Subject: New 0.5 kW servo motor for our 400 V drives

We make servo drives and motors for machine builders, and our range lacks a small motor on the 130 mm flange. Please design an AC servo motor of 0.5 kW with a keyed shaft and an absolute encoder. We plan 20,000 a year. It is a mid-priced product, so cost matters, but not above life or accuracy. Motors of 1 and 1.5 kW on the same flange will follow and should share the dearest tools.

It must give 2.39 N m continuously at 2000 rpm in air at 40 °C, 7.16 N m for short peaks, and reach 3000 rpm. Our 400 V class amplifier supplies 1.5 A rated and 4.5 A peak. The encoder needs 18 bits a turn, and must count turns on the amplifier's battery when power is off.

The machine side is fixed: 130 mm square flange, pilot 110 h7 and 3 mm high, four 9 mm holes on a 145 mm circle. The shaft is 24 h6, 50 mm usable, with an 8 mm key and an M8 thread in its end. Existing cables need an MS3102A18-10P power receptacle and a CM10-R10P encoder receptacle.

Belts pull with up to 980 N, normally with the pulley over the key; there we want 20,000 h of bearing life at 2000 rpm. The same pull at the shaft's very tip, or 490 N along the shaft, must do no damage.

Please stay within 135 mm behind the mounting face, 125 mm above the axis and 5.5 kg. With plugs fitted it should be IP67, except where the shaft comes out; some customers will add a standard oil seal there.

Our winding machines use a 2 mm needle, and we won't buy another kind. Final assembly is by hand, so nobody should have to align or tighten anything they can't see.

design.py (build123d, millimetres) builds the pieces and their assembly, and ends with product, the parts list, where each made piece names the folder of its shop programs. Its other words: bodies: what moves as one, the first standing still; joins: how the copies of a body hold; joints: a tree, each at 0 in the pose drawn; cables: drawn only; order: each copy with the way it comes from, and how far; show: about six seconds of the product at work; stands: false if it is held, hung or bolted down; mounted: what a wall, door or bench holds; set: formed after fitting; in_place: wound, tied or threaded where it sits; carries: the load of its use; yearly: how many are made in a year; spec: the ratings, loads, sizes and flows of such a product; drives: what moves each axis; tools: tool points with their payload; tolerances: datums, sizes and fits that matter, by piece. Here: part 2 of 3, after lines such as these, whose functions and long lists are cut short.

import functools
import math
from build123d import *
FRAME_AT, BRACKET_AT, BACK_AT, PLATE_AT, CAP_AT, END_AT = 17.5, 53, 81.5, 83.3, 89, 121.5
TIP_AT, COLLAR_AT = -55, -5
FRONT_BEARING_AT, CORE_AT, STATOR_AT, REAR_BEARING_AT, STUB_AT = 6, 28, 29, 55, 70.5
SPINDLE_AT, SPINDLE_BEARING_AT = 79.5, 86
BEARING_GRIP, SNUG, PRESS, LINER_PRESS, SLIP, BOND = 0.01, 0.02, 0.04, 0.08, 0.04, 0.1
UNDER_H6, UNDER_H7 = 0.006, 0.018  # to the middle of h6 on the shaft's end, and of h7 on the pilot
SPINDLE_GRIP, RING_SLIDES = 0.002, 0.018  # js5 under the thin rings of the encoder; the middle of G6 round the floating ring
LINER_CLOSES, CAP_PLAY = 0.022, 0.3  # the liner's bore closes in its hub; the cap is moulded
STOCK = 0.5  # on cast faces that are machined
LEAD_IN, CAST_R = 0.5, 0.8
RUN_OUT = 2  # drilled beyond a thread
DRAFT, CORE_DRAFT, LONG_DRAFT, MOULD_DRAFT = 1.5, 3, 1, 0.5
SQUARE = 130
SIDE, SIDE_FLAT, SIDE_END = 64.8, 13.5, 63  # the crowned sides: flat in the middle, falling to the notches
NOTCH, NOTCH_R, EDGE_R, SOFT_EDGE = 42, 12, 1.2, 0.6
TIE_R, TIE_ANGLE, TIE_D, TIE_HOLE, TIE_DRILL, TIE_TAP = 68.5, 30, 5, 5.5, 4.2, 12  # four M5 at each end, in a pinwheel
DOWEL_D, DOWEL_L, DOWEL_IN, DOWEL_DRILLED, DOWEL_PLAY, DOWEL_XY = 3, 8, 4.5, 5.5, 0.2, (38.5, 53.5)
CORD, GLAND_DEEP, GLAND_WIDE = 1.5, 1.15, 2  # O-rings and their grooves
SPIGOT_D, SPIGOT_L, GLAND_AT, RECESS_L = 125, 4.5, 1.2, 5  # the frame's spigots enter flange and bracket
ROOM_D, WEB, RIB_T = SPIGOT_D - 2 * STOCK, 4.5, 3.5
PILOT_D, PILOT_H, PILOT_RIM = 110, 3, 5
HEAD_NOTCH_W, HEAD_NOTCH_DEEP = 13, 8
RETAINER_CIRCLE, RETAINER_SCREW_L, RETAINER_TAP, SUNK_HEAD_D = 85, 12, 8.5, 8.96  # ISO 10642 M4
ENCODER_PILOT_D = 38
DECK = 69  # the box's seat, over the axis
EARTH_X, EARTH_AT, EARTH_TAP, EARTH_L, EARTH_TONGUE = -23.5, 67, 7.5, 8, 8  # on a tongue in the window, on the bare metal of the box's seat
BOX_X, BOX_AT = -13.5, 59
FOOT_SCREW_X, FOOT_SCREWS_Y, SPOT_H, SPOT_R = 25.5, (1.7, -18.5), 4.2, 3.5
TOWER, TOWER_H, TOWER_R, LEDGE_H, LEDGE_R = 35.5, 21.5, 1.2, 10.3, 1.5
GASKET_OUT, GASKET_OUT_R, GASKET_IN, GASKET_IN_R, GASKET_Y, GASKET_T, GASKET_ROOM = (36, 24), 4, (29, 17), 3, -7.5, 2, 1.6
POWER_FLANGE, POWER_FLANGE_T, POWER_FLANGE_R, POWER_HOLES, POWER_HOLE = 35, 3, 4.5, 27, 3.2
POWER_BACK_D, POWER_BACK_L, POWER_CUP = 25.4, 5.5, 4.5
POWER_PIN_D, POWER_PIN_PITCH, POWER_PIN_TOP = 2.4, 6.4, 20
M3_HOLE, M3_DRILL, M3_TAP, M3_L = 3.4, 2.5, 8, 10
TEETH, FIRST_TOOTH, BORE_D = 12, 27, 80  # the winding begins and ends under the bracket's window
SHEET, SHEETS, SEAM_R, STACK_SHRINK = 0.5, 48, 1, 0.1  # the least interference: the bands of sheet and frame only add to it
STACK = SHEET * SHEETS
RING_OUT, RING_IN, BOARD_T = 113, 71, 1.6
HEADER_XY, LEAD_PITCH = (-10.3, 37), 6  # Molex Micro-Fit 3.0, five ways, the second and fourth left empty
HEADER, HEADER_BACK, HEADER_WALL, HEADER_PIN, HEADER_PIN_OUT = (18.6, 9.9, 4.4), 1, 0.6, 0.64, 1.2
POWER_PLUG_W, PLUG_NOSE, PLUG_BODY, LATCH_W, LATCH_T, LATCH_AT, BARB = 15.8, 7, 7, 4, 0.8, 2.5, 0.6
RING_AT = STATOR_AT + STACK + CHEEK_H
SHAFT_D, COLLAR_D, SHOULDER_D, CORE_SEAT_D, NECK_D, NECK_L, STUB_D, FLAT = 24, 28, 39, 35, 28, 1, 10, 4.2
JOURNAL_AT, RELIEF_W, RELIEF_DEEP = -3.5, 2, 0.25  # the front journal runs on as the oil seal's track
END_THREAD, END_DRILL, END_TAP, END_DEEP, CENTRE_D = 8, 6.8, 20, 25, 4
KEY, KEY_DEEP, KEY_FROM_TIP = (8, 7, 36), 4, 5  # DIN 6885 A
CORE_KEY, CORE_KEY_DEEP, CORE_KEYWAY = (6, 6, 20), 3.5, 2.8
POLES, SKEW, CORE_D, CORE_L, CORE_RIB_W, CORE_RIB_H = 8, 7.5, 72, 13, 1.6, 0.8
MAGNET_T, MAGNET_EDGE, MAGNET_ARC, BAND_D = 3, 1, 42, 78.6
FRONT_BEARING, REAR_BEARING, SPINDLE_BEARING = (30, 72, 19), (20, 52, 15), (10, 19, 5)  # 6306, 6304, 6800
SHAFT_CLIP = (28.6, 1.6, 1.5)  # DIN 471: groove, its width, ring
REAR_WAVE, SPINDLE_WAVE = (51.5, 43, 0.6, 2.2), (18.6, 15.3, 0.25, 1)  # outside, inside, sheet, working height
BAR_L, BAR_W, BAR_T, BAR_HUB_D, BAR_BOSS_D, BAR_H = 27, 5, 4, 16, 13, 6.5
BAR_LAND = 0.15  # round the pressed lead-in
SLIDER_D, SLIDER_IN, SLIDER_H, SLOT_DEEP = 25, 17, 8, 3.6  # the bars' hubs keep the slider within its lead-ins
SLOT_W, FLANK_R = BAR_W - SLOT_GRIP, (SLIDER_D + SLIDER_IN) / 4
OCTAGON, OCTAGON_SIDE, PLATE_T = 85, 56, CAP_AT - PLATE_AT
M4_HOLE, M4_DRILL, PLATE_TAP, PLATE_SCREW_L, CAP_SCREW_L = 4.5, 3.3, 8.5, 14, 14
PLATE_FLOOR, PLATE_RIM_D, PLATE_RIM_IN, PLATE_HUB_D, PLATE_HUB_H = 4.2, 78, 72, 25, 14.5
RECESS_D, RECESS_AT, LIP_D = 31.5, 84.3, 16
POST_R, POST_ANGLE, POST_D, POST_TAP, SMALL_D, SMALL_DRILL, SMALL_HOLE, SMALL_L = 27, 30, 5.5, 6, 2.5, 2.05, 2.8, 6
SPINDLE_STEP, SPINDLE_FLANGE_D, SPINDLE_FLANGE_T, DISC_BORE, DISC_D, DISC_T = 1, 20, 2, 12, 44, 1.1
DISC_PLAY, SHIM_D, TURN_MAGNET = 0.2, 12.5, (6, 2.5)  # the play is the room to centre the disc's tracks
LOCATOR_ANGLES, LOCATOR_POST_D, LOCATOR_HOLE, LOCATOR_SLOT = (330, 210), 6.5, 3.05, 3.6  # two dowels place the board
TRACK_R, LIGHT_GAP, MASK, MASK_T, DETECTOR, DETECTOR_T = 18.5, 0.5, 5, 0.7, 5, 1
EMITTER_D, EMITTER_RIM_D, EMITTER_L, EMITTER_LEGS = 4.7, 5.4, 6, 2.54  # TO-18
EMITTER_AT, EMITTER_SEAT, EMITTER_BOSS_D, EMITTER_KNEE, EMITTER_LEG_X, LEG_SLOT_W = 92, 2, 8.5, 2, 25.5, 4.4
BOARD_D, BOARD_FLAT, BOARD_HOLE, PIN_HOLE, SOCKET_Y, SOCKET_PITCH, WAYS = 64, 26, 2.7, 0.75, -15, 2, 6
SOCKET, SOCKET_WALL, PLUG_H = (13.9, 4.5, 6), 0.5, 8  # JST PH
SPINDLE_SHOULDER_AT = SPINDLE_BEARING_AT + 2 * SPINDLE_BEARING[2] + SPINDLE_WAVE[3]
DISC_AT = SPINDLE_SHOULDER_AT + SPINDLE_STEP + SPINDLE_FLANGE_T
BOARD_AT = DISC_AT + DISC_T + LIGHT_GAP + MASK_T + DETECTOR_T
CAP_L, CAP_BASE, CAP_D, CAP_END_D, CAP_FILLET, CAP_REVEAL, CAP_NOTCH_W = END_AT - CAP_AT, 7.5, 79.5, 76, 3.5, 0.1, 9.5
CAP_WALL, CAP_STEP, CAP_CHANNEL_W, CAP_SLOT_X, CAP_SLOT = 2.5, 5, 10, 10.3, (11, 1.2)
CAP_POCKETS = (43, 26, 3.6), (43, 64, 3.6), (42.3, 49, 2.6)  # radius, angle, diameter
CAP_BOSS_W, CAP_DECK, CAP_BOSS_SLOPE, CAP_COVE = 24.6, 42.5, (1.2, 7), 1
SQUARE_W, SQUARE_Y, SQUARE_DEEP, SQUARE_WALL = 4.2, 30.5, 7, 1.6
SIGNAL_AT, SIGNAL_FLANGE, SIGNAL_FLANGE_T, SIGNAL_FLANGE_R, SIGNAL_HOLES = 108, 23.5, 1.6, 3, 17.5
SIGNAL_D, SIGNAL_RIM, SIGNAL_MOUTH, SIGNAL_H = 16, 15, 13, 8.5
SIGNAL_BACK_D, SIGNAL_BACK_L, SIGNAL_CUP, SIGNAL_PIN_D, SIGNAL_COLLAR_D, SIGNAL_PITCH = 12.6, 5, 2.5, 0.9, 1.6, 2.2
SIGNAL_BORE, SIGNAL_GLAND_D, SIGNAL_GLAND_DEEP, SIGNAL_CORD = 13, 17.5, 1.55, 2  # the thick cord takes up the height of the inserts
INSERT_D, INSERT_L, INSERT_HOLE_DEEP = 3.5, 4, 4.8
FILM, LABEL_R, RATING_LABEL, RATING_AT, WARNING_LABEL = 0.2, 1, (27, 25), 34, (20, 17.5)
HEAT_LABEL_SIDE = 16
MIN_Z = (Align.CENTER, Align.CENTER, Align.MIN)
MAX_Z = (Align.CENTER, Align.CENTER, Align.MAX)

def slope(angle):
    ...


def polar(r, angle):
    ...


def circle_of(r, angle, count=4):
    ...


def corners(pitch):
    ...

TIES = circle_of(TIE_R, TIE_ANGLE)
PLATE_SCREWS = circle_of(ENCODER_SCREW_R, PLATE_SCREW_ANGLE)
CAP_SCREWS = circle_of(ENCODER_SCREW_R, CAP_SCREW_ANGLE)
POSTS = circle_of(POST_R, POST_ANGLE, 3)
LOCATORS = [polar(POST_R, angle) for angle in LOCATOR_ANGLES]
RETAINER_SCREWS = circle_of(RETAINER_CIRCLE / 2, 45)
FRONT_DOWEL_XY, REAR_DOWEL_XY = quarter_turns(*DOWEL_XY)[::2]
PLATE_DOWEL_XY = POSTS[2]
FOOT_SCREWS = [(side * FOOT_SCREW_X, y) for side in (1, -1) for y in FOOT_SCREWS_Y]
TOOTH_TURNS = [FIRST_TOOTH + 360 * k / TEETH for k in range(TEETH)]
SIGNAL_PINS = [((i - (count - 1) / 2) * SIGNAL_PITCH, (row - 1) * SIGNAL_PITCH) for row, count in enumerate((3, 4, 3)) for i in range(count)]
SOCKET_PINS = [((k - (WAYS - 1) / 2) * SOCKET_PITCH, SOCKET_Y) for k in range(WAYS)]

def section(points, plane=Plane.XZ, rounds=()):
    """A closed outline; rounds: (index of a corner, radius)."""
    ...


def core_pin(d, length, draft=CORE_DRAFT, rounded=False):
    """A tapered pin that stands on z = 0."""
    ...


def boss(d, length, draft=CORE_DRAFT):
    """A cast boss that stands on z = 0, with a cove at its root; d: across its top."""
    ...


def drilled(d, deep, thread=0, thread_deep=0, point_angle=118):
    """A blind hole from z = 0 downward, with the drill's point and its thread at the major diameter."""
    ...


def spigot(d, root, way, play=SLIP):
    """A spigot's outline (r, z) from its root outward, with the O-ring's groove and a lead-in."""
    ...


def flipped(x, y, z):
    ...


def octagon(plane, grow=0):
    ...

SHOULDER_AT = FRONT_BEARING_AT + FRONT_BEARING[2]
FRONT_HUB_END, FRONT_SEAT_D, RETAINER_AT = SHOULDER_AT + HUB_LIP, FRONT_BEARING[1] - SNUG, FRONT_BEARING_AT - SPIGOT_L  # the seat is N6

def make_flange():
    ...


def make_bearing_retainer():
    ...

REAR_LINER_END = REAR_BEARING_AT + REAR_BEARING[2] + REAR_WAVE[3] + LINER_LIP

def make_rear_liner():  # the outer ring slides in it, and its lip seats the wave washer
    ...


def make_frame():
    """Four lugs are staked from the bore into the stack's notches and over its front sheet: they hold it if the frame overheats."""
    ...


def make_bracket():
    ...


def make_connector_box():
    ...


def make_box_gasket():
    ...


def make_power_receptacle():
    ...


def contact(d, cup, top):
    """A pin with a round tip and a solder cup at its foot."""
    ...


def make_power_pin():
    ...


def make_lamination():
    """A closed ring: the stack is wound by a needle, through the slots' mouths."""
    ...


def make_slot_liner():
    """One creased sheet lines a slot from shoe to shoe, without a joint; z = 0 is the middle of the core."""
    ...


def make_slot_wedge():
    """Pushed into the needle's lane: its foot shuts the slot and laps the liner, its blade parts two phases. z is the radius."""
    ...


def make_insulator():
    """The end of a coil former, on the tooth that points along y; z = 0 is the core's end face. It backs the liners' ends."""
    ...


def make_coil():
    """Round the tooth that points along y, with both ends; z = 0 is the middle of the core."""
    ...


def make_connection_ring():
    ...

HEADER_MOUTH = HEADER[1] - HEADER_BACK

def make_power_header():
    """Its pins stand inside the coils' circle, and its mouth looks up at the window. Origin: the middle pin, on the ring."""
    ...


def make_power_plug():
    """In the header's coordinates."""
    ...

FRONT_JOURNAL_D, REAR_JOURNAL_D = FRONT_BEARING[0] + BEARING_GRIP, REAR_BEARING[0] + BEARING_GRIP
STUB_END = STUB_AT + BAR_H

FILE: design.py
SHAFT_STEPS = [(SHAFT_D - UNDER_H6, TIP_AT), (COLLAR_D, COLLAR_AT), (FRONT_JOURNAL_D, JOURNAL_AT), (SHOULDER_D, SHOULDER_AT), (CORE_SEAT_D + PRESS, CORE_AT),
               (NECK_D, REAR_BEARING_AT - NECK_L), (REAR_JOURNAL_D, REAR_BEARING_AT), (STUB_D + BEARING_GRIP, STUB_AT)]  # diameter, where it starts
SHAFT_GROOVES = [(SHAFT_CLIP[0], FRONT_BEARING_AT - SHAFT_CLIP[1], SHAFT_CLIP[1]), (FRONT_BEARING[0] - 2 * RELIEF_DEEP, SHOULDER_AT - RELIEF_W, RELIEF_W),
                 (CORE_SEAT_D - 2 * RELIEF_DEEP, CORE_AT, RELIEF_W), (REAR_BEARING[0] - 2 * RELIEF_DEEP, REAR_BEARING_AT, RELIEF_W)]  # diameter, start, width
KEY_AT, CORE_KEY_AT = TIP_AT + KEY_FROM_TIP + KEY[2] / 2, CORE_AT + CORE_L


def shaft_outline(steps=SHAFT_STEPS):
    """(r, z) from the tip to the stub's end, each step with its lead-in."""
    points, sizes = [], [0, *(d for d, _ in steps), 0]
    for k, (d, start) in enumerate(steps):
        r, end = d / 2, steps[k + 1][1] if k + 1 < len(steps) else STUB_END
        points += [(r - LEAD_IN, start), (r, start + LEAD_IN)] if d > sizes[k] else [(r, start)]
        points += [(r, end - LEAD_IN), (r - LEAD_IN, end)] if d > sizes[k + 2] else [(r, end)]
    return points


def make_shaft():
    with BuildPart() as shaft:
        revolve(section([(0, TIP_AT), *shaft_outline(), (0, STUB_END)]), Axis.Z)
        for d, start, width in SHAFT_GROOVES:
            revolve(section([(d / 2, start), (SHOULDER_D, start), (SHOULDER_D, start + width), (d / 2, start + width)]), Axis.Z, mode=Mode.SUBTRACT)
        with Locations(flipped(0, 0, TIP_AT)):
            add(drilled(END_DRILL, END_DEEP, END_THREAD, END_TAP), mode=Mode.SUBTRACT)
        for d, place in ((END_THREAD + 2, Location((0, 0, TIP_AT))), (CENTRE_D, flipped(0, 0, STUB_END))):
            with Locations(place):
                Cone(d / 2, 0, d / 2 / slope(30), align=MIN_Z, mode=Mode.SUBTRACT)  # 60 degree centres
        for (width, _, length), floor, middle in ((KEY, SHAFT_D / 2 - KEY_DEEP, KEY_AT), (CORE_KEY, CORE_SEAT_D / 2 - CORE_KEY_DEEP, CORE_KEY_AT)):
            with BuildSketch(Plane.XZ.offset(-floor)):
                with Locations((0, middle)):
                    SlotOverall(length, width - SNUG, rotation=90)
            extrude(amount=-2 * KEY_DEEP, mode=Mode.SUBTRACT)
        with Locations((0, FLAT + STUB_D / 2, STUB_AT)):
            Box(2 * STUB_D, STUB_D, BAR_H, align=MIN_Z, mode=Mode.SUBTRACT)
    return shaft.part


def core_outline(bore=CORE_SEAT_D):
    """The keyway lies half the skew off a pole, so that a core turned over carries the second row."""
    with BuildSketch() as outline:
        Circle(CORE_D / 2)
        with PolarLocations(CORE_D / 2, POLES, 180 / POLES + SKEW / 2):
            RectangleRounded(2 * CORE_RIB_H, CORE_RIB_W, 0.3)
        Circle(bore / 2, mode=Mode.SUBTRACT)
        with Locations((0, CORE_SEAT_D / 2)):
            RectangleRounded(CORE_KEY[0] + BOND, 2 * CORE_KEYWAY, 0.3, mode=Mode.SUBTRACT)
    return outline.sketch


def make_rotor_core():
    with BuildPart() as core:
        extrude(core_outline(), CORE_L / 2, both=True)
        for way in (1, -1):
            revolve(section([(0, way * CORE_L / 2), (CORE_SEAT_D / 2 + LEAD_IN, way * CORE_L / 2), (0, way * (CORE_L / 2 - CORE_SEAT_D / 2 - LEAD_IN))]), Axis.Z, mode=Mode.SUBTRACT)
    return core.part


def magnet_outline():
    seat, crown, half = (CORE_D + BOND) / 2, CORE_D / 2 + MAGNET_T, MAGNET_ARC / 2
    with BuildSketch() as outline:
        with BuildLine():
            ThreePointArc(polar(seat, -half), (seat, 0), polar(seat, half))
            Line(polar(seat, half), polar(seat + MAGNET_EDGE, half))
            ThreePointArc(polar(seat + MAGNET_EDGE, half), (crown, 0), polar(seat + MAGNET_EDGE, -half))
            Line(polar(seat + MAGNET_EDGE, -half), polar(seat, -half))
        make_face()
    return outline.sketch


def make_magnet():
    with BuildPart() as magnet:
        extrude(magnet_outline(), CORE_L / 2, both=True)
    return magnet.part


def make_magnet_band():
    """Aramid yarn, with the epoxy that fills the hollows between the crowns."""
    with BuildPart() as band:
        for way in (1, -1):
            with BuildSketch():
                Circle(BAND_D / 2)
                Circle((CORE_D + BOND) / 2 + MAGNET_EDGE - 0.1, mode=Mode.SUBTRACT)
                with PolarLocations(0, POLES, -way * SKEW / 2):
                    add(magnet_outline(), mode=Mode.SUBTRACT)
            extrude(amount=way * CORE_L)
    return band.part


def parallel_key(width, height, length):
    with BuildPart() as key:
        with BuildSketch():
            SlotOverall(length, width)
        extrude(amount=height)
        chamfer(key.faces().sort_by(Axis.Z)[0].edges() + key.faces().sort_by(Axis.Z)[-1].edges(), 0.3)
    return key.part


def make_output_key():
    return parallel_key(*KEY)


def make_core_key():
    return parallel_key(*CORE_KEY)


def ball_track(bore, outside, play=0):
    with BuildPart() as track:
        Torus((bore + outside) / 4, 0.14 * (outside - bore) + play)
    return track.part


def inner_ring(bore, outside, width):
    rim, edge = bore / 2 + 0.16 * (outside - bore), min(0.04 * width, 0.6)
    with BuildPart() as ring:
        revolve(section([(bore / 2 + edge, 0), (rim, 0), (rim, width), (bore / 2 + edge, width), (bore / 2, width - edge), (bore / 2, edge)]), Axis.Z)
        with Locations((0, 0, width / 2)):
            add(ball_track(bore, outside, 0.02), mode=Mode.SUBTRACT)
    return ring.part


def outer_ring(bore, outside, width):
    rim, lip, edge = outside / 2 - 0.16 * (outside - bore), bore / 2 + 0.16 * (outside - bore) + 0.05, min(0.04 * width, 0.6)
    half = [(lip, 0.3), (rim, 0.3), (rim, 0), (outside / 2 - edge, 0), (outside / 2, edge)]
    with BuildPart() as ring:
        revolve(section([*half, *[(r, width - z) for r, z in half[::-1]]]), Axis.Z)
        with Locations((0, 0, width / 2)):
            add(ball_track(bore, outside))
    return ring.part


def make_front_inner_ring():
    return inner_ring(*FRONT_BEARING)


def make_front_outer_ring():
    return outer_ring(*FRONT_BEARING)


def make_rear_inner_ring():
    return inner_ring(*REAR_BEARING)


def make_rear_outer_ring():
    return outer_ring(*REAR_BEARING)


def make_spindle_inner_ring():
    return inner_ring(*SPINDLE_BEARING)


def make_spindle_outer_ring():
    return outer_ring(*SPINDLE_BEARING)


def make_shaft_circlip():
    lug, back, hole, wide, gap, inner = 5, 3.5, 2, 4, 4.2, SHAFT_CLIP[0] / 2  # DIN 471 30 x 1.5
    across = gap / 2 + wide / 2
    with BuildPart() as ring:
        with BuildSketch() as flat:
            with Locations((0, 0.2 * back)):
                Circle(inner + 0.8 * back)
            with Locations((-across, -0.6 * inner), (across, -0.6 * inner)):
                Rectangle(wide, inner + lug, align=(Align.CENTER, Align.MAX))
            Circle(inner + lug, mode=Mode.INTERSECT)
            Circle(inner, mode=Mode.SUBTRACT)
            Rectangle(gap, inner + 2 * lug, align=(Align.CENTER, Align.MAX), mode=Mode.SUBTRACT)
            fillet(flat.vertices(), 0.15 * back)
            down = math.sqrt((inner + lug - hole) ** 2 - across**2)
            with Locations((-across, -down), (across, -down)):
                Circle(hole / 2, mode=Mode.SUBTRACT)
        extrude(amount=SHAFT_CLIP[2])
    return ring.part


def wave_washer(outside, inside, sheet, high):
    wave, turns = (high - sheet) / 2, range(0, 360, 10)
    rims = [Edge.make_spline([(*polar(d / 2, a), wave + wave * math.cos(math.radians(3 * a))) for a in turns], periodic=True) for d in (inside, outside)]
    with BuildPart() as washer:
        extrude(Face.make_surface_from_curves(*rims), amount=sheet, dir=(0, 0, 1))
    return washer.part


def make_rear_wave_washer():
    return wave_washer(*REAR_WAVE)


def make_spindle_wave_washer():
    return wave_washer(*SPINDLE_WAVE)


# Coupling


def bar_outline(wide=BAR_W):
    with BuildSketch() as outline:
        Rectangle(BAR_L + 1, wide)
        Circle(BAR_L / 2, mode=Mode.INTERSECT)
        Circle(BAR_HUB_D / 2)
        fillet(outline.vertices().sort_by_distance((0, 0, 0))[-4:], 0.8)
        fillet(outline.vertices().sort_by_distance((0, 0, 0))[:4], 0.5)
    return outline.sketch


def bar_hole():
    """A slip fit with room for retaining compound; the flat carries the torque."""
    with BuildSketch() as hole:
        Circle((STUB_D + BEARING_GRIP + SLIP) / 2)
        with Locations((0, FLAT + (SLIP + STUB_D) / 2)):
            Rectangle(2 * STUB_D, STUB_D, mode=Mode.SUBTRACT)
    return hole.sketch


def bar_lead_in():
    with BuildPart() as crown:
        extrude(Plane.XY.offset(BAR_H - LEAD_IN) * offset(bar_outline(), -BAR_LAND, mode=Mode.PRIVATE), LEAD_IN, dir=(0, 0, 1))
        chamfer(crown.edges().group_by(Axis.Z)[-1], LEAD_IN - 0.01)
    return crown.part


def make_drive_bar():
    with BuildPart() as bar:
        Cylinder(BAR_BOSS_D / 2, BAR_H - BAR_T, align=MIN_Z)
        extrude(Plane.XY.offset(BAR_H - BAR_T) * bar_outline(), BAR_T - LEAD_IN)
        add(bar_lead_in())
        extrude(bar_hole(), BAR_H, mode=Mode.SUBTRACT)
    return bar.part


def slider_ring(slot):
    half = [(slot / 2, SLOT_DEEP), (slot / 2, LEAD_IN + (SLOT_W - slot) / 2), (SLOT_W / 2 + LEAD_IN, 0)]
    with BuildPart() as slider:
        lean = SLIDER_H / 2 * slope(1)
        revolve(section([(SLIDER_D / 2, 0), (SLIDER_D / 2 - lean, SLIDER_H / 2), (SLIDER_IN / 2 + lean, SLIDER_H / 2),
                         (SLIDER_IN / 2, 0), (SLIDER_IN / 2 + lean, -SLIDER_H / 2), (SLIDER_D / 2 - lean, -SLIDER_H / 2)]), Axis.Z)
        for way, plane in ((-1, Plane.YZ), (1, Plane.XZ)):
            flank = [(across, way * (SLIDER_H / 2 - deep)) for across, deep in half]
            extrude(section([*flank, *[(-across, z) for across, z in flank[::-1]]], plane), BAR_L, both=True, mode=Mode.SUBTRACT)
    return slider.part


def make_slider():
    return slider_ring(SLOT_W)


# Encoder

PLATE_FRONT = [(OCTAGON, 0), *spigot(ENCODER_PILOT_D, 0, -1)]
PLATE_BACK = [(OCTAGON, PLATE_T), *spigot(PLATE_RIM_D, PLATE_T, 1, CAP_PLAY)]
PLATE_BORE = [(SPINDLE_BEARING[1] / 2 + LEAD_IN, PLATE_HUB_H), ((SPINDLE_BEARING[1] + SNUG) / 2, PLATE_HUB_H - LEAD_IN),
              ((SPINDLE_BEARING[1] + SNUG) / 2, SPINDLE_BEARING_AT - PLATE_AT), (LIP_D / 2, SPINDLE_BEARING_AT - PLATE_AT), (LIP_D / 2, RECESS_AT - PLATE_AT)]
POST_H, EMITTER_BOSS_H = BOARD_AT - PLATE_AT, EMITTER_AT + EMITTER_SEAT - PLATE_AT


@functools.cache
def plate_casting():
    lean, rim_top, tip, seat = slope(CORE_DRAFT), PLATE_T + SPIGOT_L, -SPIGOT_L - STOCK, SPINDLE_BEARING_AT - PLATE_AT + STOCK
    rim, hub, bore, pilot = PLATE_RIM_D / 2 + STOCK, PLATE_HUB_D / 2, SPINDLE_BEARING[1] / 2 - STOCK, ENCODER_PILOT_D / 2 + STOCK
    with BuildPart() as plate:
        extrude(octagon(Plane.XY.offset(-STOCK)), PLATE_T + 2 * STOCK, dir=(0, 0, 1), taper=DRAFT)
        # spigot, bearing hub, rim, posts and the emitter's seat
        Cylinder(rim + 1.5, 2 * OCTAGON, mode=Mode.SUBTRACT)
        revolve(section([
            (rim + 1.5, -STOCK), (pilot + 0.2, -STOCK), (pilot, tip), (RECESS_D / 2, tip), (RECESS_D / 2 - 0.4, RECESS_AT - PLATE_AT), (LIP_D / 2 - STOCK - 0.2, RECESS_AT - PLATE_AT),
            (LIP_D / 2 - STOCK, seat), (bore - (PLATE_HUB_H - seat) * lean, seat), (bore, PLATE_HUB_H), (hub, PLATE_HUB_H), (hub + (PLATE_HUB_H - PLATE_FLOOR) * lean, PLATE_FLOOR),
            (PLATE_RIM_IN / 2 - 0.4, PLATE_FLOOR), (PLATE_RIM_IN / 2, rim_top + STOCK), (rim, rim_top + STOCK), (rim + 0.2, PLATE_T + STOCK), (rim + 1.5, PLATE_T + STOCK)],
            rounds=[(1, CAST_R), (4, CAST_R), (7, CAST_R), (10, 1.5), (11, 1.5), (14, CAST_R)]), Axis.Z)
        with Locations(*[(x, y, PLATE_FLOOR) for x, y in POSTS]):
            add(boss(POST_D, POST_H + STOCK - PLATE_FLOOR, 2))
        with Locations(*[(x, y, PLATE_FLOOR) for x, y in LOCATORS]):
            add(boss(LOCATOR_POST_D, POST_H + STOCK - PLATE_FLOOR, 2))
        with BuildSketch(Plane.XY.offset(PLATE_FLOOR)):
            with Locations((TRACK_R, 0)):
                Circle(EMITTER_BOSS_D / 2 + 0.4)
            with Locations((hub + 1, 0)):
                Rectangle(RIB_T + 1, RIB_T + 1)
        extrude(amount=EMITTER_BOSS_H - PLATE_FLOOR, taper=CORE_DRAFT)
        with BuildSketch(Plane.XY.offset(EMITTER_BOSS_H)):
            with Locations((TRACK_R + EMITTER_BOSS_D / 2, 0)):
                SlotCenterToCenter(EMITTER_BOSS_D, LEG_SLOT_W)  # for the emitter's legs
        extrude(amount=-EMITTER_SEAT - EMITTER_KNEE - 1, taper=CORE_DRAFT, mode=Mode.SUBTRACT)
    return plate.part


def make_encoder_plate():
    far, clear = POST_H + 1, (PLATE_RIM_IN / 2 + POST_R + POST_D / 2) / 2
    with BuildPart() as plate:
        add(plate_casting())
        revolve(section([*PLATE_FRONT, (0, -SPIGOT_L), (0, -far), (OCTAGON, -far)]), Axis.Z, mode=Mode.SUBTRACT)
        revolve(section([*PLATE_BACK, (clear, PLATE_T + SPIGOT_L), (clear, POST_H), (PLATE_BORE[0][0], POST_H), *PLATE_BORE, (0, PLATE_BORE[-1][1]), (0, far), (OCTAGON, far)]), Axis.Z, mode=Mode.SUBTRACT)
        for places, d in ((PLATE_SCREWS, M4_HOLE), (CAP_SCREWS, 3)):
            with Locations(*places):
                Cylinder(d / 2, PLATE_T, align=MIN_Z, mode=Mode.SUBTRACT)
        with Locations(*[(x, y, POST_H) for x, y in POSTS]):
            add(drilled(SMALL_DRILL, POST_TAP + RUN_OUT, SMALL_D, POST_TAP), mode=Mode.SUBTRACT)
        with Locations(*[(x, y, POST_H) for x, y in LOCATORS]):
            add(drilled(DOWEL_D - SNUG, DOWEL_DRILLED), mode=Mode.SUBTRACT)
        with Locations((TRACK_R, 0, EMITTER_BOSS_H)):
            Cylinder((EMITTER_RIM_D + BOND) / 2, EMITTER_SEAT, align=MAX_Z, mode=Mode.SUBTRACT)
        with Locations(flipped(*PLATE_DOWEL_XY, 0)):
            add(drilled(DOWEL_D + DOWEL_PLAY, DOWEL_IN), mode=Mode.SUBTRACT)
    return plate.part


SPINDLE_OUTLINE = [(r, station - SPINDLE_AT) for r, station in (
    (STUB_D / 2 - 0.3, SPINDLE_AT), ((STUB_D + SPINDLE_GRIP) / 2, SPINDLE_AT + 0.3), ((STUB_D + SPINDLE_GRIP) / 2, SPINDLE_SHOULDER_AT),
    (DISC_BORE / 2, SPINDLE_SHOULDER_AT), (DISC_BORE / 2, SPINDLE_SHOULDER_AT + SPINDLE_STEP), (SPINDLE_FLANGE_D / 2 - 0.3, SPINDLE_SHOULDER_AT + SPINDLE_STEP),
    (SPINDLE_FLANGE_D / 2, SPINDLE_SHOULDER_AT + SPINDLE_STEP + 0.3), (SPINDLE_FLANGE_D / 2, DISC_AT - 0.3), (SPINDLE_FLANGE_D / 2 - 0.3, DISC_AT),
    ((DISC_BORE - DISC_PLAY) / 2, DISC_AT), ((DISC_BORE - DISC_PLAY) / 2, DISC_AT + DISC_T), ((DISC_BORE - DISC_PLAY) / 2 - 0.3, DISC_AT + DISC_T + 0.3))]
SPINDLE_L = SPINDLE_OUTLINE[-1][1]


def make_spindle():
    with BuildPart() as spindle:
        revolve(section([(0, 0), *SPINDLE_OUTLINE, (0, SPINDLE_L)]), Axis.Z)
        with Locations((0, 0, SPINDLE_L)):
            Cylinder((TURN_MAGNET[0] + BOND) / 2, TURN_MAGNET[1], align=MAX_Z, mode=Mode.SUBTRACT)
        with Locations((FLAT + STUB_D / 2, 0, 0)):
            Box(STUB_D, 2 * STUB_D, BAR_H, align=MIN_Z, mode=Mode.SUBTRACT)
    return spindle.part


def make_spindle_shim():  # between the inner rings: it fixes the wave washer's height and the light gap
    with BuildPart() as shim:
        Cylinder(SHIM_D / 2, SPINDLE_WAVE[3], align=MIN_Z)
        Hole((STUB_D + BOND) / 2)
    return shim.part


def make_turn_magnet():  # two latches on the board count its turns while the optics are dark
    with BuildPart() as magnet:
        Cylinder(TURN_MAGNET[0] / 2, TURN_MAGNET[1], align=MAX_Z)
    return magnet.part


def make_code_disc():
    with BuildPart() as disc:
        Cylinder(DISC_D / 2, DISC_T, align=MIN_Z)
        Hole(DISC_BORE / 2)
        chamfer(disc.edges().filter_by(GeomType.CIRCLE), 0.2)
    return disc.part


def make_emitter():
    knee, reach, top = -EMITTER_KNEE, EMITTER_LEG_X - TRACK_R, BOARD_AT + BOARD_T + 1 - EMITTER_AT
    with BuildPart() as lamp:
        Cylinder(EMITTER_D / 2, EMITTER_L, align=MIN_Z)
        fillet(lamp.edges().group_by(Axis.Z)[-1], 1.5)
        Cylinder(EMITTER_RIM_D / 2, 0.8, align=MIN_Z)
        for side in (1, -1):
            y = side * EMITTER_LEGS / 2
            with BuildLine():
                FilletPolyline((0, y, 0), (0, y, knee), (reach, y, knee), (reach, y, top), radius=1)
            with BuildSketch():
                with Locations((0, y)):
                    Circle(0.25)
            sweep()
    return lamp.part


def make_mask():
    with BuildPart() as mask:
        Box(MASK, MASK, MASK_T, align=MIN_Z)
    return mask.part


def make_detector():
    with BuildPart() as chip:
        Box(DETECTOR, DETECTOR, DETECTOR_T, align=MIN_Z)
    return chip.part


def make_encoder_board():
    with BuildPart() as board:
        with BuildSketch():
            Circle(BOARD_D / 2)
            with Locations((0, BOARD_FLAT + BOARD_D / 2)):
                Rectangle(BOARD_D, BOARD_D, mode=Mode.SUBTRACT)
            with Locations(*POSTS):
                Circle(BOARD_HOLE / 2, mode=Mode.SUBTRACT)
            with Locations(LOCATORS[0]):
                Circle(LOCATOR_HOLE / 2, mode=Mode.SUBTRACT)
            with Locations(LOCATORS[1]):
                SlotOverall(LOCATOR_SLOT, LOCATOR_HOLE, mode=Mode.SUBTRACT)
            with Locations(*SOCKET_PINS, (EMITTER_LEG_X, EMITTER_LEGS / 2), (EMITTER_LEG_X, -EMITTER_LEGS / 2)):
                Circle(PIN_HOLE / 2, mode=Mode.SUBTRACT)
        extrude(amount=BOARD_T)
    return board.part


def make_board_socket():
    wide, deep, high = SOCKET
    with BuildPart() as socket:
        Box(wide, deep, high, align=MIN_Z)
        with Locations((0, 0, high / 4)):
            Box(wide - 2 * SOCKET_WALL, deep - 2 * SOCKET_WALL, high, align=MIN_Z, mode=Mode.SUBTRACT)
            with Locations((0, -deep / 2, 0)):
                Box(wide / 2, deep, high, align=MIN_Z, mode=Mode.SUBTRACT)  # the keyway
        with GridLocations(SOCKET_PITCH, 0, WAYS, 1):
            Cylinder(0.25, BOARD_T + 1, align=MAX_Z)
    return socket.part


def make_harness_plug():
    wide, deep, high = SOCKET
    with BuildPart() as plug:
        Box(wide - 2 * SOCKET_WALL + PRESS, deep - 2 * SOCKET_WALL, PLUG_H - high / 4, align=MIN_Z)
        with Locations((0, -deep / 2 + SOCKET_WALL, 0)):
            Box(wide / 2 - 0.2, 2 * SOCKET_WALL, PLUG_H - high / 4, align=MIN_Z)  # the key
        with Locations((0, 0, PLUG_H - high / 4)), GridLocations(SOCKET_PITCH, 0, WAYS, 1):
            Box(1.4, 1.4, 2, align=MAX_Z, mode=Mode.SUBTRACT)
    return plug.part


SIGNAL_SEAT = Location((0, CAP_DECK, SIGNAL_AT - CAP_AT), (-90, 0, 0))


def cap_holes():
    """The receptacle's bore, its O-ring's recess, the holes of four inserts and two cored slots, from the seat downward."""
    with BuildPart() as pins:
        with Locations(flipped(0, 0, 0)):
            add(core_pin(SIGNAL_BORE + 0.2, 9, 1))
            add(core_pin(SIGNAL_GLAND_D, SIGNAL_GLAND_DEEP, 2))
            with Locations(*corners(SIGNAL_HOLES)):
                add(core_pin(INSERT_D, INSERT_HOLE_DEEP, MOULD_DRAFT))
        with BuildSketch():
            with GridLocations(2 * CAP_SLOT_X, 0, 2, 1):
                SlotOverall(*CAP_SLOT, rotation=90)
        extrude(amount=-INSERT_L, taper=1)
    return SIGNAL_SEAT * pins.part


def cap_room():
    """The hollow of the cap, with the step that the plate's rim enters."""
    root, end = CAP_D / 2 - CAP_WALL, CAP_END_D / 2 - CAP_WALL
    mouth = PLATE_RIM_D / 2
    with BuildPart() as room:
        revolve(section([(0, 0), (mouth + LEAD_IN, 0), (mouth, 2 * LEAD_IN), (mouth - 0.04, CAP_STEP), (root + 0.1, CAP_STEP), (end, CAP_L - CAP_WALL), (0, CAP_L - CAP_WALL)], rounds=[(5, CAP_FILLET - CAP_WALL)]), Axis.Z)
        with BuildSketch():  # a channel thins the boss between the inserts
            Rectangle(CAP_CHANNEL_W, mouth - LEAD_IN, align=(Align.CENTER, Align.MIN))
        extrude(amount=CAP_L - CAP_WALL, taper=MOULD_DRAFT)
    return room.part

@functools.cache
def make_encoder_cap():
    boss_foot = CAP_END_D / 2 - 2 * CAP_WALL
    with BuildPart() as cap:
        extrude(octagon(Plane.XY, -CAP_REVEAL), CAP_BASE, dir=(0, 0, 1), taper=1)
        fillet(cap.edges().group_by(Axis.Z)[-1], SOFT_EDGE)
        revolve(section([(0, CAP_BASE - 1), (CAP_D / 2, CAP_BASE - 1), (CAP_END_D / 2, CAP_L), (0, CAP_L)], rounds=[(2, CAP_FILLET)]), Axis.Z)
        fillet(cap.edges().filter_by(GeomType.CIRCLE).sort_by_distance((CAP_D / 2, 0, CAP_BASE))[0], CAP_COVE)
        # the boss under the receptacle
        for z, narrow in ((0, 0), (CAP_L, 2 * CAP_L * slope(0.7))):
            with BuildSketch(Plane.XY.offset(z)):
                with Locations((0, (CAP_DECK + boss_foot) / 2)):
                    Rectangle(CAP_BOSS_W - narrow, CAP_DECK - boss_foot)
        loft(ruled=True)
        back, down = CAP_BOSS_SLOPE
        extrude(section([(CAP_DECK, CAP_L - back), (CAP_DECK, CAP_L), (CAP_DECK - down, CAP_L)], Plane.YZ), CAP_BOSS_W, both=True, mode=Mode.SUBTRACT)
        add(cap_room(), mode=Mode.SUBTRACT)
        # two square recesses, walled on the inside
        with BuildSketch(Plane.XY.offset(CAP_L - CAP_WALL + 0.5)):
            with Locations(*[(side * SIGNAL_HOLES / 2, SQUARE_Y + 1) for side in (1, -1)]):
                RectangleRounded(SQUARE_W + 2 * SQUARE_WALL, SQUARE_W + 2 * SQUARE_WALL + 2, 1)
        extrude(amount=CAP_WALL - 0.5 - SQUARE_DEEP - SQUARE_WALL, taper=1)
        with BuildSketch(Plane.XY.offset(CAP_L)):
            with Locations(*[(side * SIGNAL_HOLES / 2, SQUARE_Y) for side in (1, -1)]):
                Rectangle(SQUARE_W, SQUARE_W)
        extrude(amount=-SQUARE_DEEP, taper=1, mode=Mode.SUBTRACT)
        # notches round the plate's screws
        with BuildSketch(Plane.XY.offset(CAP_BASE)):
            for k, place in enumerate(PLATE_SCREWS):
                with Locations(Location(place, 45 + 90 * k)), Locations((CAP_NOTCH_W / 2, 0)):
                    SlotOverall(2 * CAP_NOTCH_W, CAP_NOTCH_W)
        extrude(amount=-CAP_BASE, taper=1, mode=Mode.SUBTRACT)
        for r, angle, d in CAP_POCKETS:
            with PolarLocations(r, 4, angle):
                add(core_pin(d, CAP_BASE - CAP_WALL, 1, rounded=True), mode=Mode.SUBTRACT)
        with Locations(*[flipped(x, y, CAP_BASE) for x, y in CAP_SCREWS]):
            add(core_pin(M3_HOLE + 0.15, CAP_BASE, MOULD_DRAFT), mode=Mode.SUBTRACT)
        add(cap_holes(), mode=Mode.SUBTRACT)
    return cap.part


def make_insert():
    with BuildPart() as insert:
        Cylinder(INSERT_D / 2, INSERT_L, align=MAX_Z)
        Hole(SMALL_D / 2)
    return insert.part


def make_signal_receptacle():
    with BuildPart() as shell:
        with BuildSketch():
            RectangleRounded(SIGNAL_FLANGE, SIGNAL_FLANGE, SIGNAL_FLANGE_R)
            with Locations(*corners(SIGNAL_HOLES)):
                Circle(SMALL_HOLE / 2, mode=Mode.SUBTRACT)
        extrude(amount=SIGNAL_FLANGE_T)
        revolve(section([(0, -SIGNAL_BACK_L), (SIGNAL_BACK_D / 2 - 0.3, -SIGNAL_BACK_L), (SIGNAL_BACK_D / 2, 0.3 - SIGNAL_BACK_L), (SIGNAL_BACK_D / 2, 1), (SIGNAL_D / 2, 1), (SIGNAL_D / 2, SIGNAL_H - 1.5),
                         (SIGNAL_RIM / 2, SIGNAL_H - 1), (SIGNAL_RIM / 2, SIGNAL_H), (SIGNAL_MOUTH / 2 + 0.3, SIGNAL_H), (SIGNAL_MOUTH / 2, SIGNAL_H - 0.3), (SIGNAL_MOUTH / 2, SIGNAL_FLANGE_T), (0, SIGNAL_FLANGE_T)]), Axis.Z)
        with Locations((0, 0, -SIGNAL_BACK_L)):
            Cylinder(SIGNAL_BACK_D / 2 - 1, SIGNAL_H + SIGNAL_BACK_L, align=MIN_Z, mode=Mode.SUBTRACT)
        with Locations((0, 0, SIGNAL_FLANGE_T + 1)), PolarLocations(SIGNAL_D / 2, 2, 90):
            Box(1.2, 4, 2, align=MIN_Z, mode=Mode.SUBTRACT)  # the plug's latches catch here
        with Locations((0, SIGNAL_MOUTH / 2, 1)):
            Box(1.6, 1.2, SIGNAL_H - 2.5, align=MIN_Z)  # the key
    return shell.part


def make_signal_insulator():
    with BuildPart() as insulator:
        with BuildSketch(Plane.XY.offset(-SIGNAL_BACK_L)):
            Circle(SIGNAL_BACK_D / 2 - 1)
            with Locations(*SIGNAL_PINS):
                Circle(SIGNAL_PIN_D / 2, mode=Mode.SUBTRACT)
        extrude(amount=SIGNAL_BACK_L + SIGNAL_FLANGE_T)
        with Locations(*[(x, y, -1) for x, y in SIGNAL_PINS]):
            Cylinder(SIGNAL_COLLAR_D / 2, 2, mode=Mode.SUBTRACT)
    return insulator.part


def make_signal_pin():
    with BuildPart() as pin:
        add(contact(SIGNAL_PIN_D, SIGNAL_BACK_L + SIGNAL_CUP, SIGNAL_H - 3))
        with Locations((0, 0, -1)):
            Cylinder(SIGNAL_COLLAR_D / 2, 2)
    return pin.part


def label(wide, high):
    with BuildPart() as film:
        with BuildSketch():
            RectangleRounded(wide, high, LABEL_R)
        extrude(amount=FILM)
    return film.part


def make_rating_label():
    return label(*RATING_LABEL)


def make_warning_label():
    return label(*WARNING_LABEL)


HEAT_LABEL = circle_of(HEAT_LABEL_SIDE / math.sqrt(3), 90, 3)


def make_heat_label():
    with BuildPart() as film:
        extrude(section(HEAT_LABEL, Plane.XY, [(k, LABEL_R) for k in range(3)]), FILM)
    return film.part


# Standard parts

SOCKET_HEADS = {3: (5.5, 2.5), 4: (7, 3), 5: (8.5, 4)}  # ISO 4762: head, key
PAN_HEADS = {2.5: (5, 2.1), 3: (5.6, 2.4), 4: (8, 3.1)}  # ISO 7045: head, its height
TIE_WASHER, PLATE_WASHER, BOX_WASHER, CAP_WASHERS, SIGNAL_WASHER = (8.8, 1.6), (7, 1.2), (5.6, 0.8), ((7, 0.5), (5.6, 0.8)), (4.8, 0.6)  # outside, thickness
FRONT_SCREW_L, REAR_SCREW_L = 20, 40
EARTH_WASHER, TAG_RING, TAG_T, TAG_L, BARREL_D, BARREL_L = (8, 0.8), 8, 0.8, 12, 3.2, 5  # DIN 6798 A, DIN 46234 4-1


def shank(d, length, washers):
    """The shank and its captive washers; z = 0 bears on the work."""
    with BuildPart() as stem:
        top = sum(t for _, t in washers)
        with Locations((0, 0, top)):
            Cylinder(d / 2, length, align=MAX_Z)
        chamfer(stem.edges().group_by(Axis.Z)[0], 0.12 * d)
        z = 0
        for outside, t in washers:
            revolve(section([(0, z), (outside / 2, z), (outside / 2, z + t - 0.2), (outside / 2 - 0.4, z + t), (0, z + t)]), Axis.Z)
            z += t
    return stem.part, top


def socket_screw(d, length, *washers):
    head, key = SOCKET_HEADS[d]
    stem, seat = shank(d, length, washers)
    with BuildPart() as screw:
        add(stem)
        with Locations((0, 0, seat)):
            Cylinder(head / 2, d, align=MIN_Z)
        chamfer(screw.edges().group_by(Axis.Z)[-1], 0.1 * d)
        with BuildSketch(Plane.XY.offset(seat + d)):
            RegularPolygon(key / 2, 6, major_radius=False)
        extrude(amount=-0.55 * d, mode=Mode.SUBTRACT)
    return screw.part


def pan_screw(d, length, *washers):
    head, high = PAN_HEADS[d]
    stem, seat = shank(d, length, washers)
    with BuildPart() as screw:
        add(stem)
        revolve(section([(0, seat), (head / 2, seat), (head / 2, seat + high), (0, seat + high)], rounds=[(2, 0.55 * high)]), Axis.Z)
        for plane in (Plane.XZ, Plane.YZ):
            recess = [(-0.3 * head, seat + high), (-0.08 * head, seat + 0.3 * high), (0.08 * head, seat + 0.3 * high), (0.3 * head, seat + high)]
            extrude(section(recess, plane), 0.07 * head, both=True, mode=Mode.SUBTRACT)
    return screw.part


def make_flange_screw():
    return socket_screw(TIE_D, FRONT_SCREW_L, TIE_WASHER)


def make_bracket_screw():
    return socket_screw(TIE_D, REAR_SCREW_L, TIE_WASHER)


def make_box_screw():
    return socket_screw(3, M3_L, BOX_WASHER)


def make_plate_screw():
    return socket_screw(4, PLATE_SCREW_L, PLATE_WASHER)


def make_cap_screw():
    return pan_screw(3, CAP_SCREW_L, *CAP_WASHERS)


def make_small_screw():
    return pan_screw(SMALL_D, SMALL_L, SIGNAL_WASHER)


def make_retainer_screw():
    d, key = 4, 2.5
    with BuildPart() as screw:
        Cylinder(d / 2, RETAINER_SCREW_L, align=MAX_Z)
        chamfer(screw.edges().group_by(Axis.Z)[0], 0.1 * d)
        Cone(d / 2, SUNK_HEAD_D / 2, (SUNK_HEAD_D - d) / 2, align=MAX_Z)
        with BuildSketch():
            RegularPolygon(key / 2, 6, major_radius=False)
        extrude(amount=-0.4 * d, mode=Mode.SUBTRACT)
    return screw.part


def make_earth_screw():
    return pan_screw(4, EARTH_L, EARTH_WASHER)


def make_earth_tag():
    with BuildPart() as tag:
        with BuildSketch():
            Circle(TAG_RING / 2)
            Rectangle(TAG_L - BARREL_L + 1, BARREL_D, align=(Align.MIN, Align.CENTER))
            Circle(4.3 / 2, mode=Mode.SUBTRACT)
        extrude(amount=TAG_T)
        with BuildSketch(Plane.YZ.offset(TAG_L)):
            with Locations((0, BARREL_D / 2 + 0.1)):
                Circle(BARREL_D / 2)
                Circle(BARREL_D / 2 - TAG_T, mode=Mode.SUBTRACT)
        extrude(amount=-BARREL_L)
    return tag.part


def make_dowel():
    with BuildPart() as pin:
        Cylinder(DOWEL_D / 2, DOWEL_L, align=MIN_Z)
        chamfer(pin.edges().filter_by(GeomType.CIRCLE), 0.3)
    return pin.part


def o_ring(bore, cord=CORD):
    with BuildPart() as ring:
        Torus((bore + cord) / 2, cord / 2)
    return ring.part


FRAME_SEAL, RETAINER_SEAL, PILOT_SEAL, CAP_SEAL = (round(d - 2 * CORD) for d in (SPIGOT_D, FRONT_SEAT_D, ENCODER_PILOT_D, PLATE_RIM_D))
POWER_SEAL, SIGNAL_SEAL = 28, 13


def make_frame_seal():
    return o_ring(FRAME_SEAL)


def make_retainer_seal():
    return o_ring(RETAINER_SEAL)


def make_pilot_seal():
    return o_ring(PILOT_SEAL)


def make_cap_seal():
    return o_ring(CAP_SEAL)


def make_power_seal():
    return o_ring(POWER_SEAL)


def make_signal_seal():
    return o_ring(SIGNAL_SEAL, SIGNAL_CORD)


# Places

HEIGHT = SQUARE / 2


def at(station, x=0, y=0, turn=0, over=False):
    """On the motor's axis, or beside it; over: turned to face the shaft's tip."""
    return Pos(0, 0, HEIGHT) * Rot(90, 0, 0) * Pos(x, y, station) * Rot(0, 0, turn) * Rot(0, 180 * over, 0)


def point(station, x=0, y=0):
    return [round(x, 2), round(-station, 2), round(HEIGHT + y, 2)]


BOX = Pos(BOX_X, -BOX_AT, HEIGHT + DECK)
EARTH = Pos(EARTH_X, -EARTH_AT, HEIGHT + DECK)
POWER = BOX * Pos(0, 0, TOWER_H)
SIGNAL = Pos(0, -SIGNAL_AT, HEIGHT + CAP_DECK)
KEYWAY = Rot(-90, 0, 0) * Rot(0, 0, 90)
GLAND = GLAND_AT + GLAND_WIDE / 2

if __name__ == "__main__":
    lamination, insulator, coil, magnet, rotor_core = make_lamination(), make_insulator(), make_coil(), make_magnet(), make_rotor_core()
    flange_screw, bracket_screw, box_screw, plate_screw = make_flange_screw(), make_bracket_screw(), make_box_screw(), make_plate_screw()
    cap_screw, small_screw, insert, dowel, drive_bar = make_cap_screw(), make_small_screw(), make_insert(), make_dowel(), make_drive_bar()
    power_pin, signal_pin, spindle_inner, spindle_outer = make_power_pin(), make_signal_pin(), make_spindle_inner_ring(), make_spindle_outer_ring()
    frame_seal, retainer_screw, slot_liner, slot_wedge = make_frame_seal(), make_retainer_screw(), make_slot_liner(), make_slot_wedge()
    spindle_bearings = (SPINDLE_BEARING_AT, SPINDLE_SHOULDER_AT - SPINDLE_BEARING[2])
    rows = ((CORE_AT + CORE_L / 2, SKEW / 2), (CORE_AT + 1.5 * CORE_L, -SKEW / 2))
    assembly = Compound(children=[
        at(0) * make_flange(),  # Flange-1
        at(0) * make_bearing_retainer(),  # Bearing retainer-1
        at(RETAINER_AT + GLAND) * make_retainer_seal(),  # Retainer seal-1
        *[at(-PILOT_H, x, y, over=True) * retainer_screw for x, y in RETAINER_SCREWS],  # Retainer screw
        at(FRAME_AT) * make_frame(),  # Frame-1
        at(BRACKET_AT) * make_bracket(),  # Bracket-1
        at(REAR_LINER_END, over=True) * make_rear_liner(),  # Rear liner-1
        *[at(HEAD_NOTCH_DEEP, x, y, over=True) * flange_screw for x, y in TIES],  # Flange screw
        *[at(BACK_AT, x, y) * bracket_screw for x, y in TIES],  # Bracket screw
        at(FRAME_AT + DOWEL_IN - DOWEL_L, *FRONT_DOWEL_XY) * dowel,  # Dowel-1
        at(BRACKET_AT - DOWEL_IN, *REAR_DOWEL_XY) * dowel,  # Dowel-2
        at(PLATE_AT - DOWEL_IN, *PLATE_DOWEL_XY) * dowel,  # Dowel-3
        at(BOARD_AT - DOWEL_IN, *LOCATORS[0]) * dowel,  # Dowel-4
        at(BOARD_AT - DOWEL_IN, *LOCATORS[1]) * dowel,  # Dowel-5
        *[at(station) * frame_seal for station in (FRAME_AT - GLAND, BRACKET_AT + GLAND)],  # Frame seal
        *[at(STATOR_AT + k * SHEET, turn=FIRST_TOOTH) * lamination for k in range(SHEETS)],  # Lamination
        *[at(STATOR_AT, turn=turn, over=True) * insulator for turn in TOOTH_TURNS],  # Insulator
        *[at(STATOR_AT + STACK, turn=turn) * insulator for turn in TOOTH_TURNS],  # Insulator
        *[at(STATOR_AT + STACK / 2, turn=turn) * coil for turn in TOOTH_TURNS],  # Coil
        *[at(STATOR_AT + STACK / 2, turn=turn) * slot_liner for turn in TOOTH_TURNS],  # Slot liner
        *[at(STATOR_AT + STACK / 2, turn=turn - 180 / TEETH) * Rot(-90, 0, 0) * slot_wedge for turn in TOOTH_TURNS],  # Slot wedge
        at(RING_AT) * make_connection_ring(),  # Connection ring-1
        at(RING_AT + BOARD_T, *HEADER_XY) * make_power_header(),  # Power header-1
        at(RING_AT + BOARD_T, *HEADER_XY) * make_power_plug(),  # Power plug-1
        at(0) * make_shaft(),  # Shaft-1
        at(KEY_AT, 0, SHAFT_D / 2 - KEY_DEEP) * KEYWAY * make_output_key(),  # Output key-1
        at(CORE_KEY_AT, 0, CORE_SEAT_D / 2 - CORE_KEY_DEEP) * KEYWAY * make_core_key(),  # Core key-1
        *[at(station, over=skew < 0) * rotor_core for station, skew in rows],  # Rotor core
        *[at(station, turn=skew + 360 * k / POLES) * magnet for station, skew in rows for k in range(POLES)],  # Magnet
        at(CORE_AT + CORE_L) * make_magnet_band(),  # Magnet band-1
        at(FRONT_BEARING_AT) * make_front_inner_ring(),  # Front inner ring-1
        at(FRONT_BEARING_AT) * make_front_outer_ring(),  # Front outer ring-1
        at(FRONT_BEARING_AT - SHAFT_CLIP[2]) * make_shaft_circlip(),  # Shaft circlip-1
        at(REAR_BEARING_AT) * make_rear_inner_ring(),  # Rear inner ring-1
        at(REAR_BEARING_AT) * make_rear_outer_ring(),  # Rear outer ring-1
        at(REAR_BEARING_AT + REAR_BEARING[2]) * make_rear_wave_washer(),  # Rear wave washer-1
        EARTH * make_earth_tag(),  # Earth tag-1
        EARTH * Pos(0, 0, TAG_T) * make_earth_screw(),  # Earth screw-1
        BOX * Pos(0, GASKET_Y, (GASKET_ROOM - GASKET_T) / 2) * make_box_gasket(),  # Box gasket-1
        BOX * make_connector_box(),  # Connector box-1
        *[BOX * Pos(x, y, SPOT_H) * box_screw for x, y in FOOT_SCREWS],  # Box screw
        POWER * Pos(0, 0, -GLAND_DEEP / 2) * make_power_seal(),  # Power seal-1
        POWER * make_power_receptacle(),  # Power receptacle-1
        *[POWER * Pos(x, y, 0) * power_pin for x, y in corners(POWER_PIN_PITCH)],  # Power pin
        *[POWER * Pos(x, y, POWER_FLANGE_T) * box_screw for x, y in corners(POWER_HOLES)],  # Box screw
        at(STUB_AT) * drive_bar,  # Drive bar-1
        at(SPINDLE_AT + BAR_H, turn=-90, over=True) * drive_bar,  # Drive bar-2
        at((STUB_END + SPINDLE_AT) / 2) * make_slider(),  # Slider-1
        at(PLATE_AT) * make_encoder_plate(),  # Encoder plate-1
        at(PLATE_AT - GLAND) * make_pilot_seal(),  # Pilot seal-1
        *[at(CAP_AT, x, y) * plate_screw for x, y in PLATE_SCREWS],  # Plate screw
        *[at(station) * spindle_inner for station in spindle_bearings],  # Spindle inner ring
        *[at(station) * spindle_outer for station in spindle_bearings],  # Spindle outer ring
        at(SPINDLE_BEARING_AT + SPINDLE_BEARING[2]) * make_spindle_wave_washer(),  # Spindle wave washer-1
        at(SPINDLE_BEARING_AT + SPINDLE_BEARING[2]) * make_spindle_shim(),  # Spindle shim-1
        at(SPINDLE_AT) * make_spindle(),  # Spindle-1
        at(SPINDLE_AT + SPINDLE_L) * make_turn_magnet(),  # Turn magnet-1
        at(DISC_AT) * make_code_disc(),  # Code disc-1
        at(EMITTER_AT, TRACK_R) * make_emitter(),  # Emitter-1
        at(BOARD_AT - DETECTOR_T - MASK_T, TRACK_R) * make_mask(),  # Mask-1
        at(BOARD_AT - DETECTOR_T, TRACK_R) * make_detector(),  # Detector-1
        at(BOARD_AT) * make_encoder_board(),  # Encoder board-1
        *[at(BOARD_AT + BOARD_T, x, y) * small_screw for x, y in POSTS],  # Small screw
        at(BOARD_AT + BOARD_T, 0, SOCKET_Y) * make_board_socket(),  # Board socket-1
        at(BOARD_AT + BOARD_T + SOCKET[2] / 4, 0, SOCKET_Y) * make_harness_plug(),  # Harness plug-1
        at(CAP_AT + GLAND) * make_cap_seal(),  # Cap seal-1
        at(CAP_AT) * make_encoder_cap(),  # Encoder cap-1
        *[at(CAP_AT + CAP_BASE, x, y) * cap_screw for x, y in CAP_SCREWS],  # Cap screw
        *[SIGNAL * Pos(x, y, 0) * insert for x, y in corners(SIGNAL_HOLES)],  # Insert
        SIGNAL * Pos(0, 0, -SIGNAL_GLAND_DEEP / 2) * make_signal_seal(),  # Signal seal-1
        SIGNAL * make_signal_receptacle(),  # Signal receptacle-1
        SIGNAL * make_signal_insulator(),  # Signal insulator-1
        *[SIGNAL * Pos(x, y, 0) * signal_pin for x, y in SIGNAL_PINS],  # Signal pin
        *[SIGNAL * Pos(x, y, SIGNAL_FLANGE_T) * small_screw for x, y in corners(SIGNAL_HOLES)],  # Small screw
        at(RATING_AT, SIDE) * Rot(0, 90, 0) * make_rating_label(),  # Rating label-1
        at(END_AT) * make_warning_label(),  # Warning label-1
        at(RATING_AT, -SIDE) * Rot(0, -90, 0) * make_heat_label(),  # Heat label-1
    ])


FORWARD, REARWARD, UP, DOWN, RIGHT, LEFT = [0, 1, 0], [0, -1, 0], [0, 0, 1], [0, 0, -1], [1, 0, 0], [-1, 0, 0]
LEAD_D, LOOP_R, LOOP_Y, WIRE_BEND, HARNESS_X = 1.5, 5.5, 62.5, 3.5, 24  # the ways of the leads
LEAD_LOOPS = ((-4.3, -1, 67, 65.4), (-13, 1, 68.7, 70.2), (-16.3, 1, 71.8, 73.3))  # x, the side that it curls to, first and last station
EARTH_LOOP_AT = 60.6


def copies(name, last, first=1):
    return [f"{name}-{k}" for k in range(first, last + 1)]


def put(names, way=None, travel=0):
    names = [names] if isinstance(names, str) else names
    return {"put": names, "from": way, "travel": travel} if way else {"put": names}


def made(folder, material, finish):
    return {"folder": folder, "material": material, "finish": finish}


def bought(name, material, finish, grams, **more):
    return {"bought": name, "material": material, "finish": finish, "grams": grams, **more}


def screw(name, d, pitch, length, grams):
    return bought(name, "bolt steel 23MnB4", "zinc steel", grams, threads=[{"male": True, "d": d, "pitch": pitch, "from": [0, 0, 0], "to": [0, 0, -length]}])


def bands(*fits):
    """Round fits on a piece's axis: (diameter as drawn, z, band about that diameter)."""
    return {"features": [{"at": [0, 0, z], "d": round(d, 3), "size": band} for d, z, band in fits]}


def seal(bore, cord=CORD):
    return {"bought": f"ORING {bore}x{cord}", "material": "rubber NBR", "finish": "black rubber"}


def cable(d, colour, *way):
    return {"d": d, "finish": f"{colour} plastic", "through": [["stator", place, heading] for place, heading in way]}


def power_lead(pin, loop, cup, colour):
    """One turn of slack in the window lets the box be lifted by 35, clear of the finger that seats the plug."""
    x, side, first, last = loop
    turn = [(0, 0, UP), (1, 1, [side, 0, 0]), (2, 0, DOWN), (1, -1, [-side, 0, 0]), (0, 0, UP)]
    return cable(LEAD_D, colour, (point(RING_AT + BOARD_T + HEADER[2] / 2, pin[0], pin[1] + HEADER_MOUTH + PLUG_BODY), UP),
                 *[(point(first + (last - first) * k / 4, x + side * i * LOOP_R, LOOP_Y + j * LOOP_R), heading) for k, (i, j, heading) in enumerate(turn)],
                 (point(last, x, DECK), UP), (point(BOX_AT - cup[1], BOX_X + cup[0], CUP_Y), UP))


def earth_lead(cup):
    x, y = EARTH_X + TAG_L, DECK + BARREL_D / 2
    turn = [(0, 1, RIGHT), (1, 0, DOWN), (0, -1, LEFT), (-1, 0, UP)]
    return cable(LEAD_D, "green", *[(point(max(EARTH_AT - (EARTH_AT - EARTH_LOOP_AT) * k / 2, EARTH_LOOP_AT), x + i * LOOP_R, y + (j - 1) * LOOP_R), heading) for k, (i, j, heading) in enumerate(turn)],
                 (point(EARTH_LOOP_AT, x - LOOP_R, y), UP), (point(BOX_AT - cup[1], BOX_X + cup[0], CUP_Y), UP))


def signal_wire(way, pin, colour):
    """The harness lies in a loop over the board, so that the cap can be lifted and the plug drawn."""
    (x, y), (px, py) = SOCKET_PINS[way], SIGNAL_PINS[pin - 1]
    top, lane = BOARD_AT + BOARD_T + PLUG_H, x / SOCKET_PITCH
    return cable(0.9, colour, (point(top, x, y), REARWARD), (point(top + WIRE_BEND, x, y - WIRE_BEND), DOWN), (point(top + 2, HARNESS_X / 2, y - 11 + lane), RIGHT),
                 (point(top, HARNESS_X - lane, y / 2), UP), (point(top - 1, HARNESS_X / 2, 8 - lane), LEFT), (point(top - 2, -lane, BOARD_FLAT - 7), UP),
                 (point(SIGNAL_AT - py, px, CAP_DECK - SIGNAL_BACK_L - SIGNAL_CUP), UP))


CUPS, CUP_Y = [(-x, y) for x, y in corners(POWER_PIN_PITCH)], DECK + TOWER_H - POWER_BACK_L - POWER_CUP  # D, A, B, C
PAINT = "#17181a paint"
POWER_NAME = "circular connector MS3102A18-10P, flange receptacle, 4 pins, 500 V 23 A"
SIGNAL_NAME = "circular connector CM10-R10P, flange receptacle, 10 pins, 200 V 3 A"
FRONT_NAME = "sealed ball bearing 6306-2RZ C3 30 x 72 x 19, non-contact seals, C 29.6 kN"
REAR_NAME = "sealed ball bearing 6304-2RZ C3 20 x 52 x 15, non-contact seals, C 16.8 kN"
K5 = [-0.008, 0.001]  # about a journal as drawn
LANDS = (GLAND_AT / 2, (GLAND_AT + GLAND_WIDE + SPIGOT_L - LEAD_IN) / 2)  # of a spigot, before and behind its groove

product = {
    "name": "AC servo motor 0.5 kW, 400 V, 130 mm flange",
    "yearly": 20000,
    "pieces": {
        "Flange": made("flange", "aluminium A380", PAINT),
        "Frame": {**made("frame", "aluminium 6063-T6", PAINT), "set": True},
        "Bracket": made("bracket", "aluminium A380", PAINT),
        "Bearing retainer": made("bearing_retainer", "aluminium 6061-T6", "aluminium"),
        "Rear liner": made("rear_liner", "steel C45", "bright steel"),
        "Connector box": made("connector_box", "aluminium A380", PAINT),
        "Box gasket": made("box_gasket", "rubber NBR", "black rubber"),
        "Lamination": made("lamination", "electrical steel M400-50A", "steel"),
        "Insulator": made("insulator", "PBT-GF30 V0", "#e6dab8 plastic"),
        "Slot liner": made("slot_liner", "PET", "#efe6cf plastic"),  # PET film between aramid papers, class F
        "Slot wedge": made("slot_wedge", "PBT-GF30 V0", "#e6dab8 plastic"),
        "Connection ring": made("connection_ring", "FR4", "green plastic"),
        "Shaft": {**made("shaft", "steel C45", "bright steel"),
                  "threads": [{"male": False, "d": END_THREAD, "pitch": 1.25, "from": [0, 0, TIP_AT], "to": [0, 0, TIP_AT + END_TAP]}]},
        "Rotor core": made("rotor_core", "sintered steel", "steel"),
        "Drive bar": made("drive_bar", "sintered steel", "steel"),
        "Slider": made("slider", "PPS-GF40", "#5a4a3a plastic"),  # a sliding grade, with PTFE
        "Encoder plate": made("encoder_plate", "aluminium A380", PAINT),
        "Spindle": made("spindle", "stainless steel 303", "stainless steel"),
        "Encoder board": made("encoder_board", "FR4", "green plastic"),
        "Encoder cap": made("encoder_cap", "PBT-GF30 V0", "#232426 plastic"),
        "Rating label": made("rating_label", "PET", "white plastic"),
        "Warning label": made("warning_label", "PET", "white plastic"),
        "Heat label": made("heat_label", "PET", "yellow plastic"),
        "Coil": bought("enamelled copper winding wire 0.5 mm, grade 2, class F, 160 turns, 1.4 ohm", "copper", "copper", 28.6),
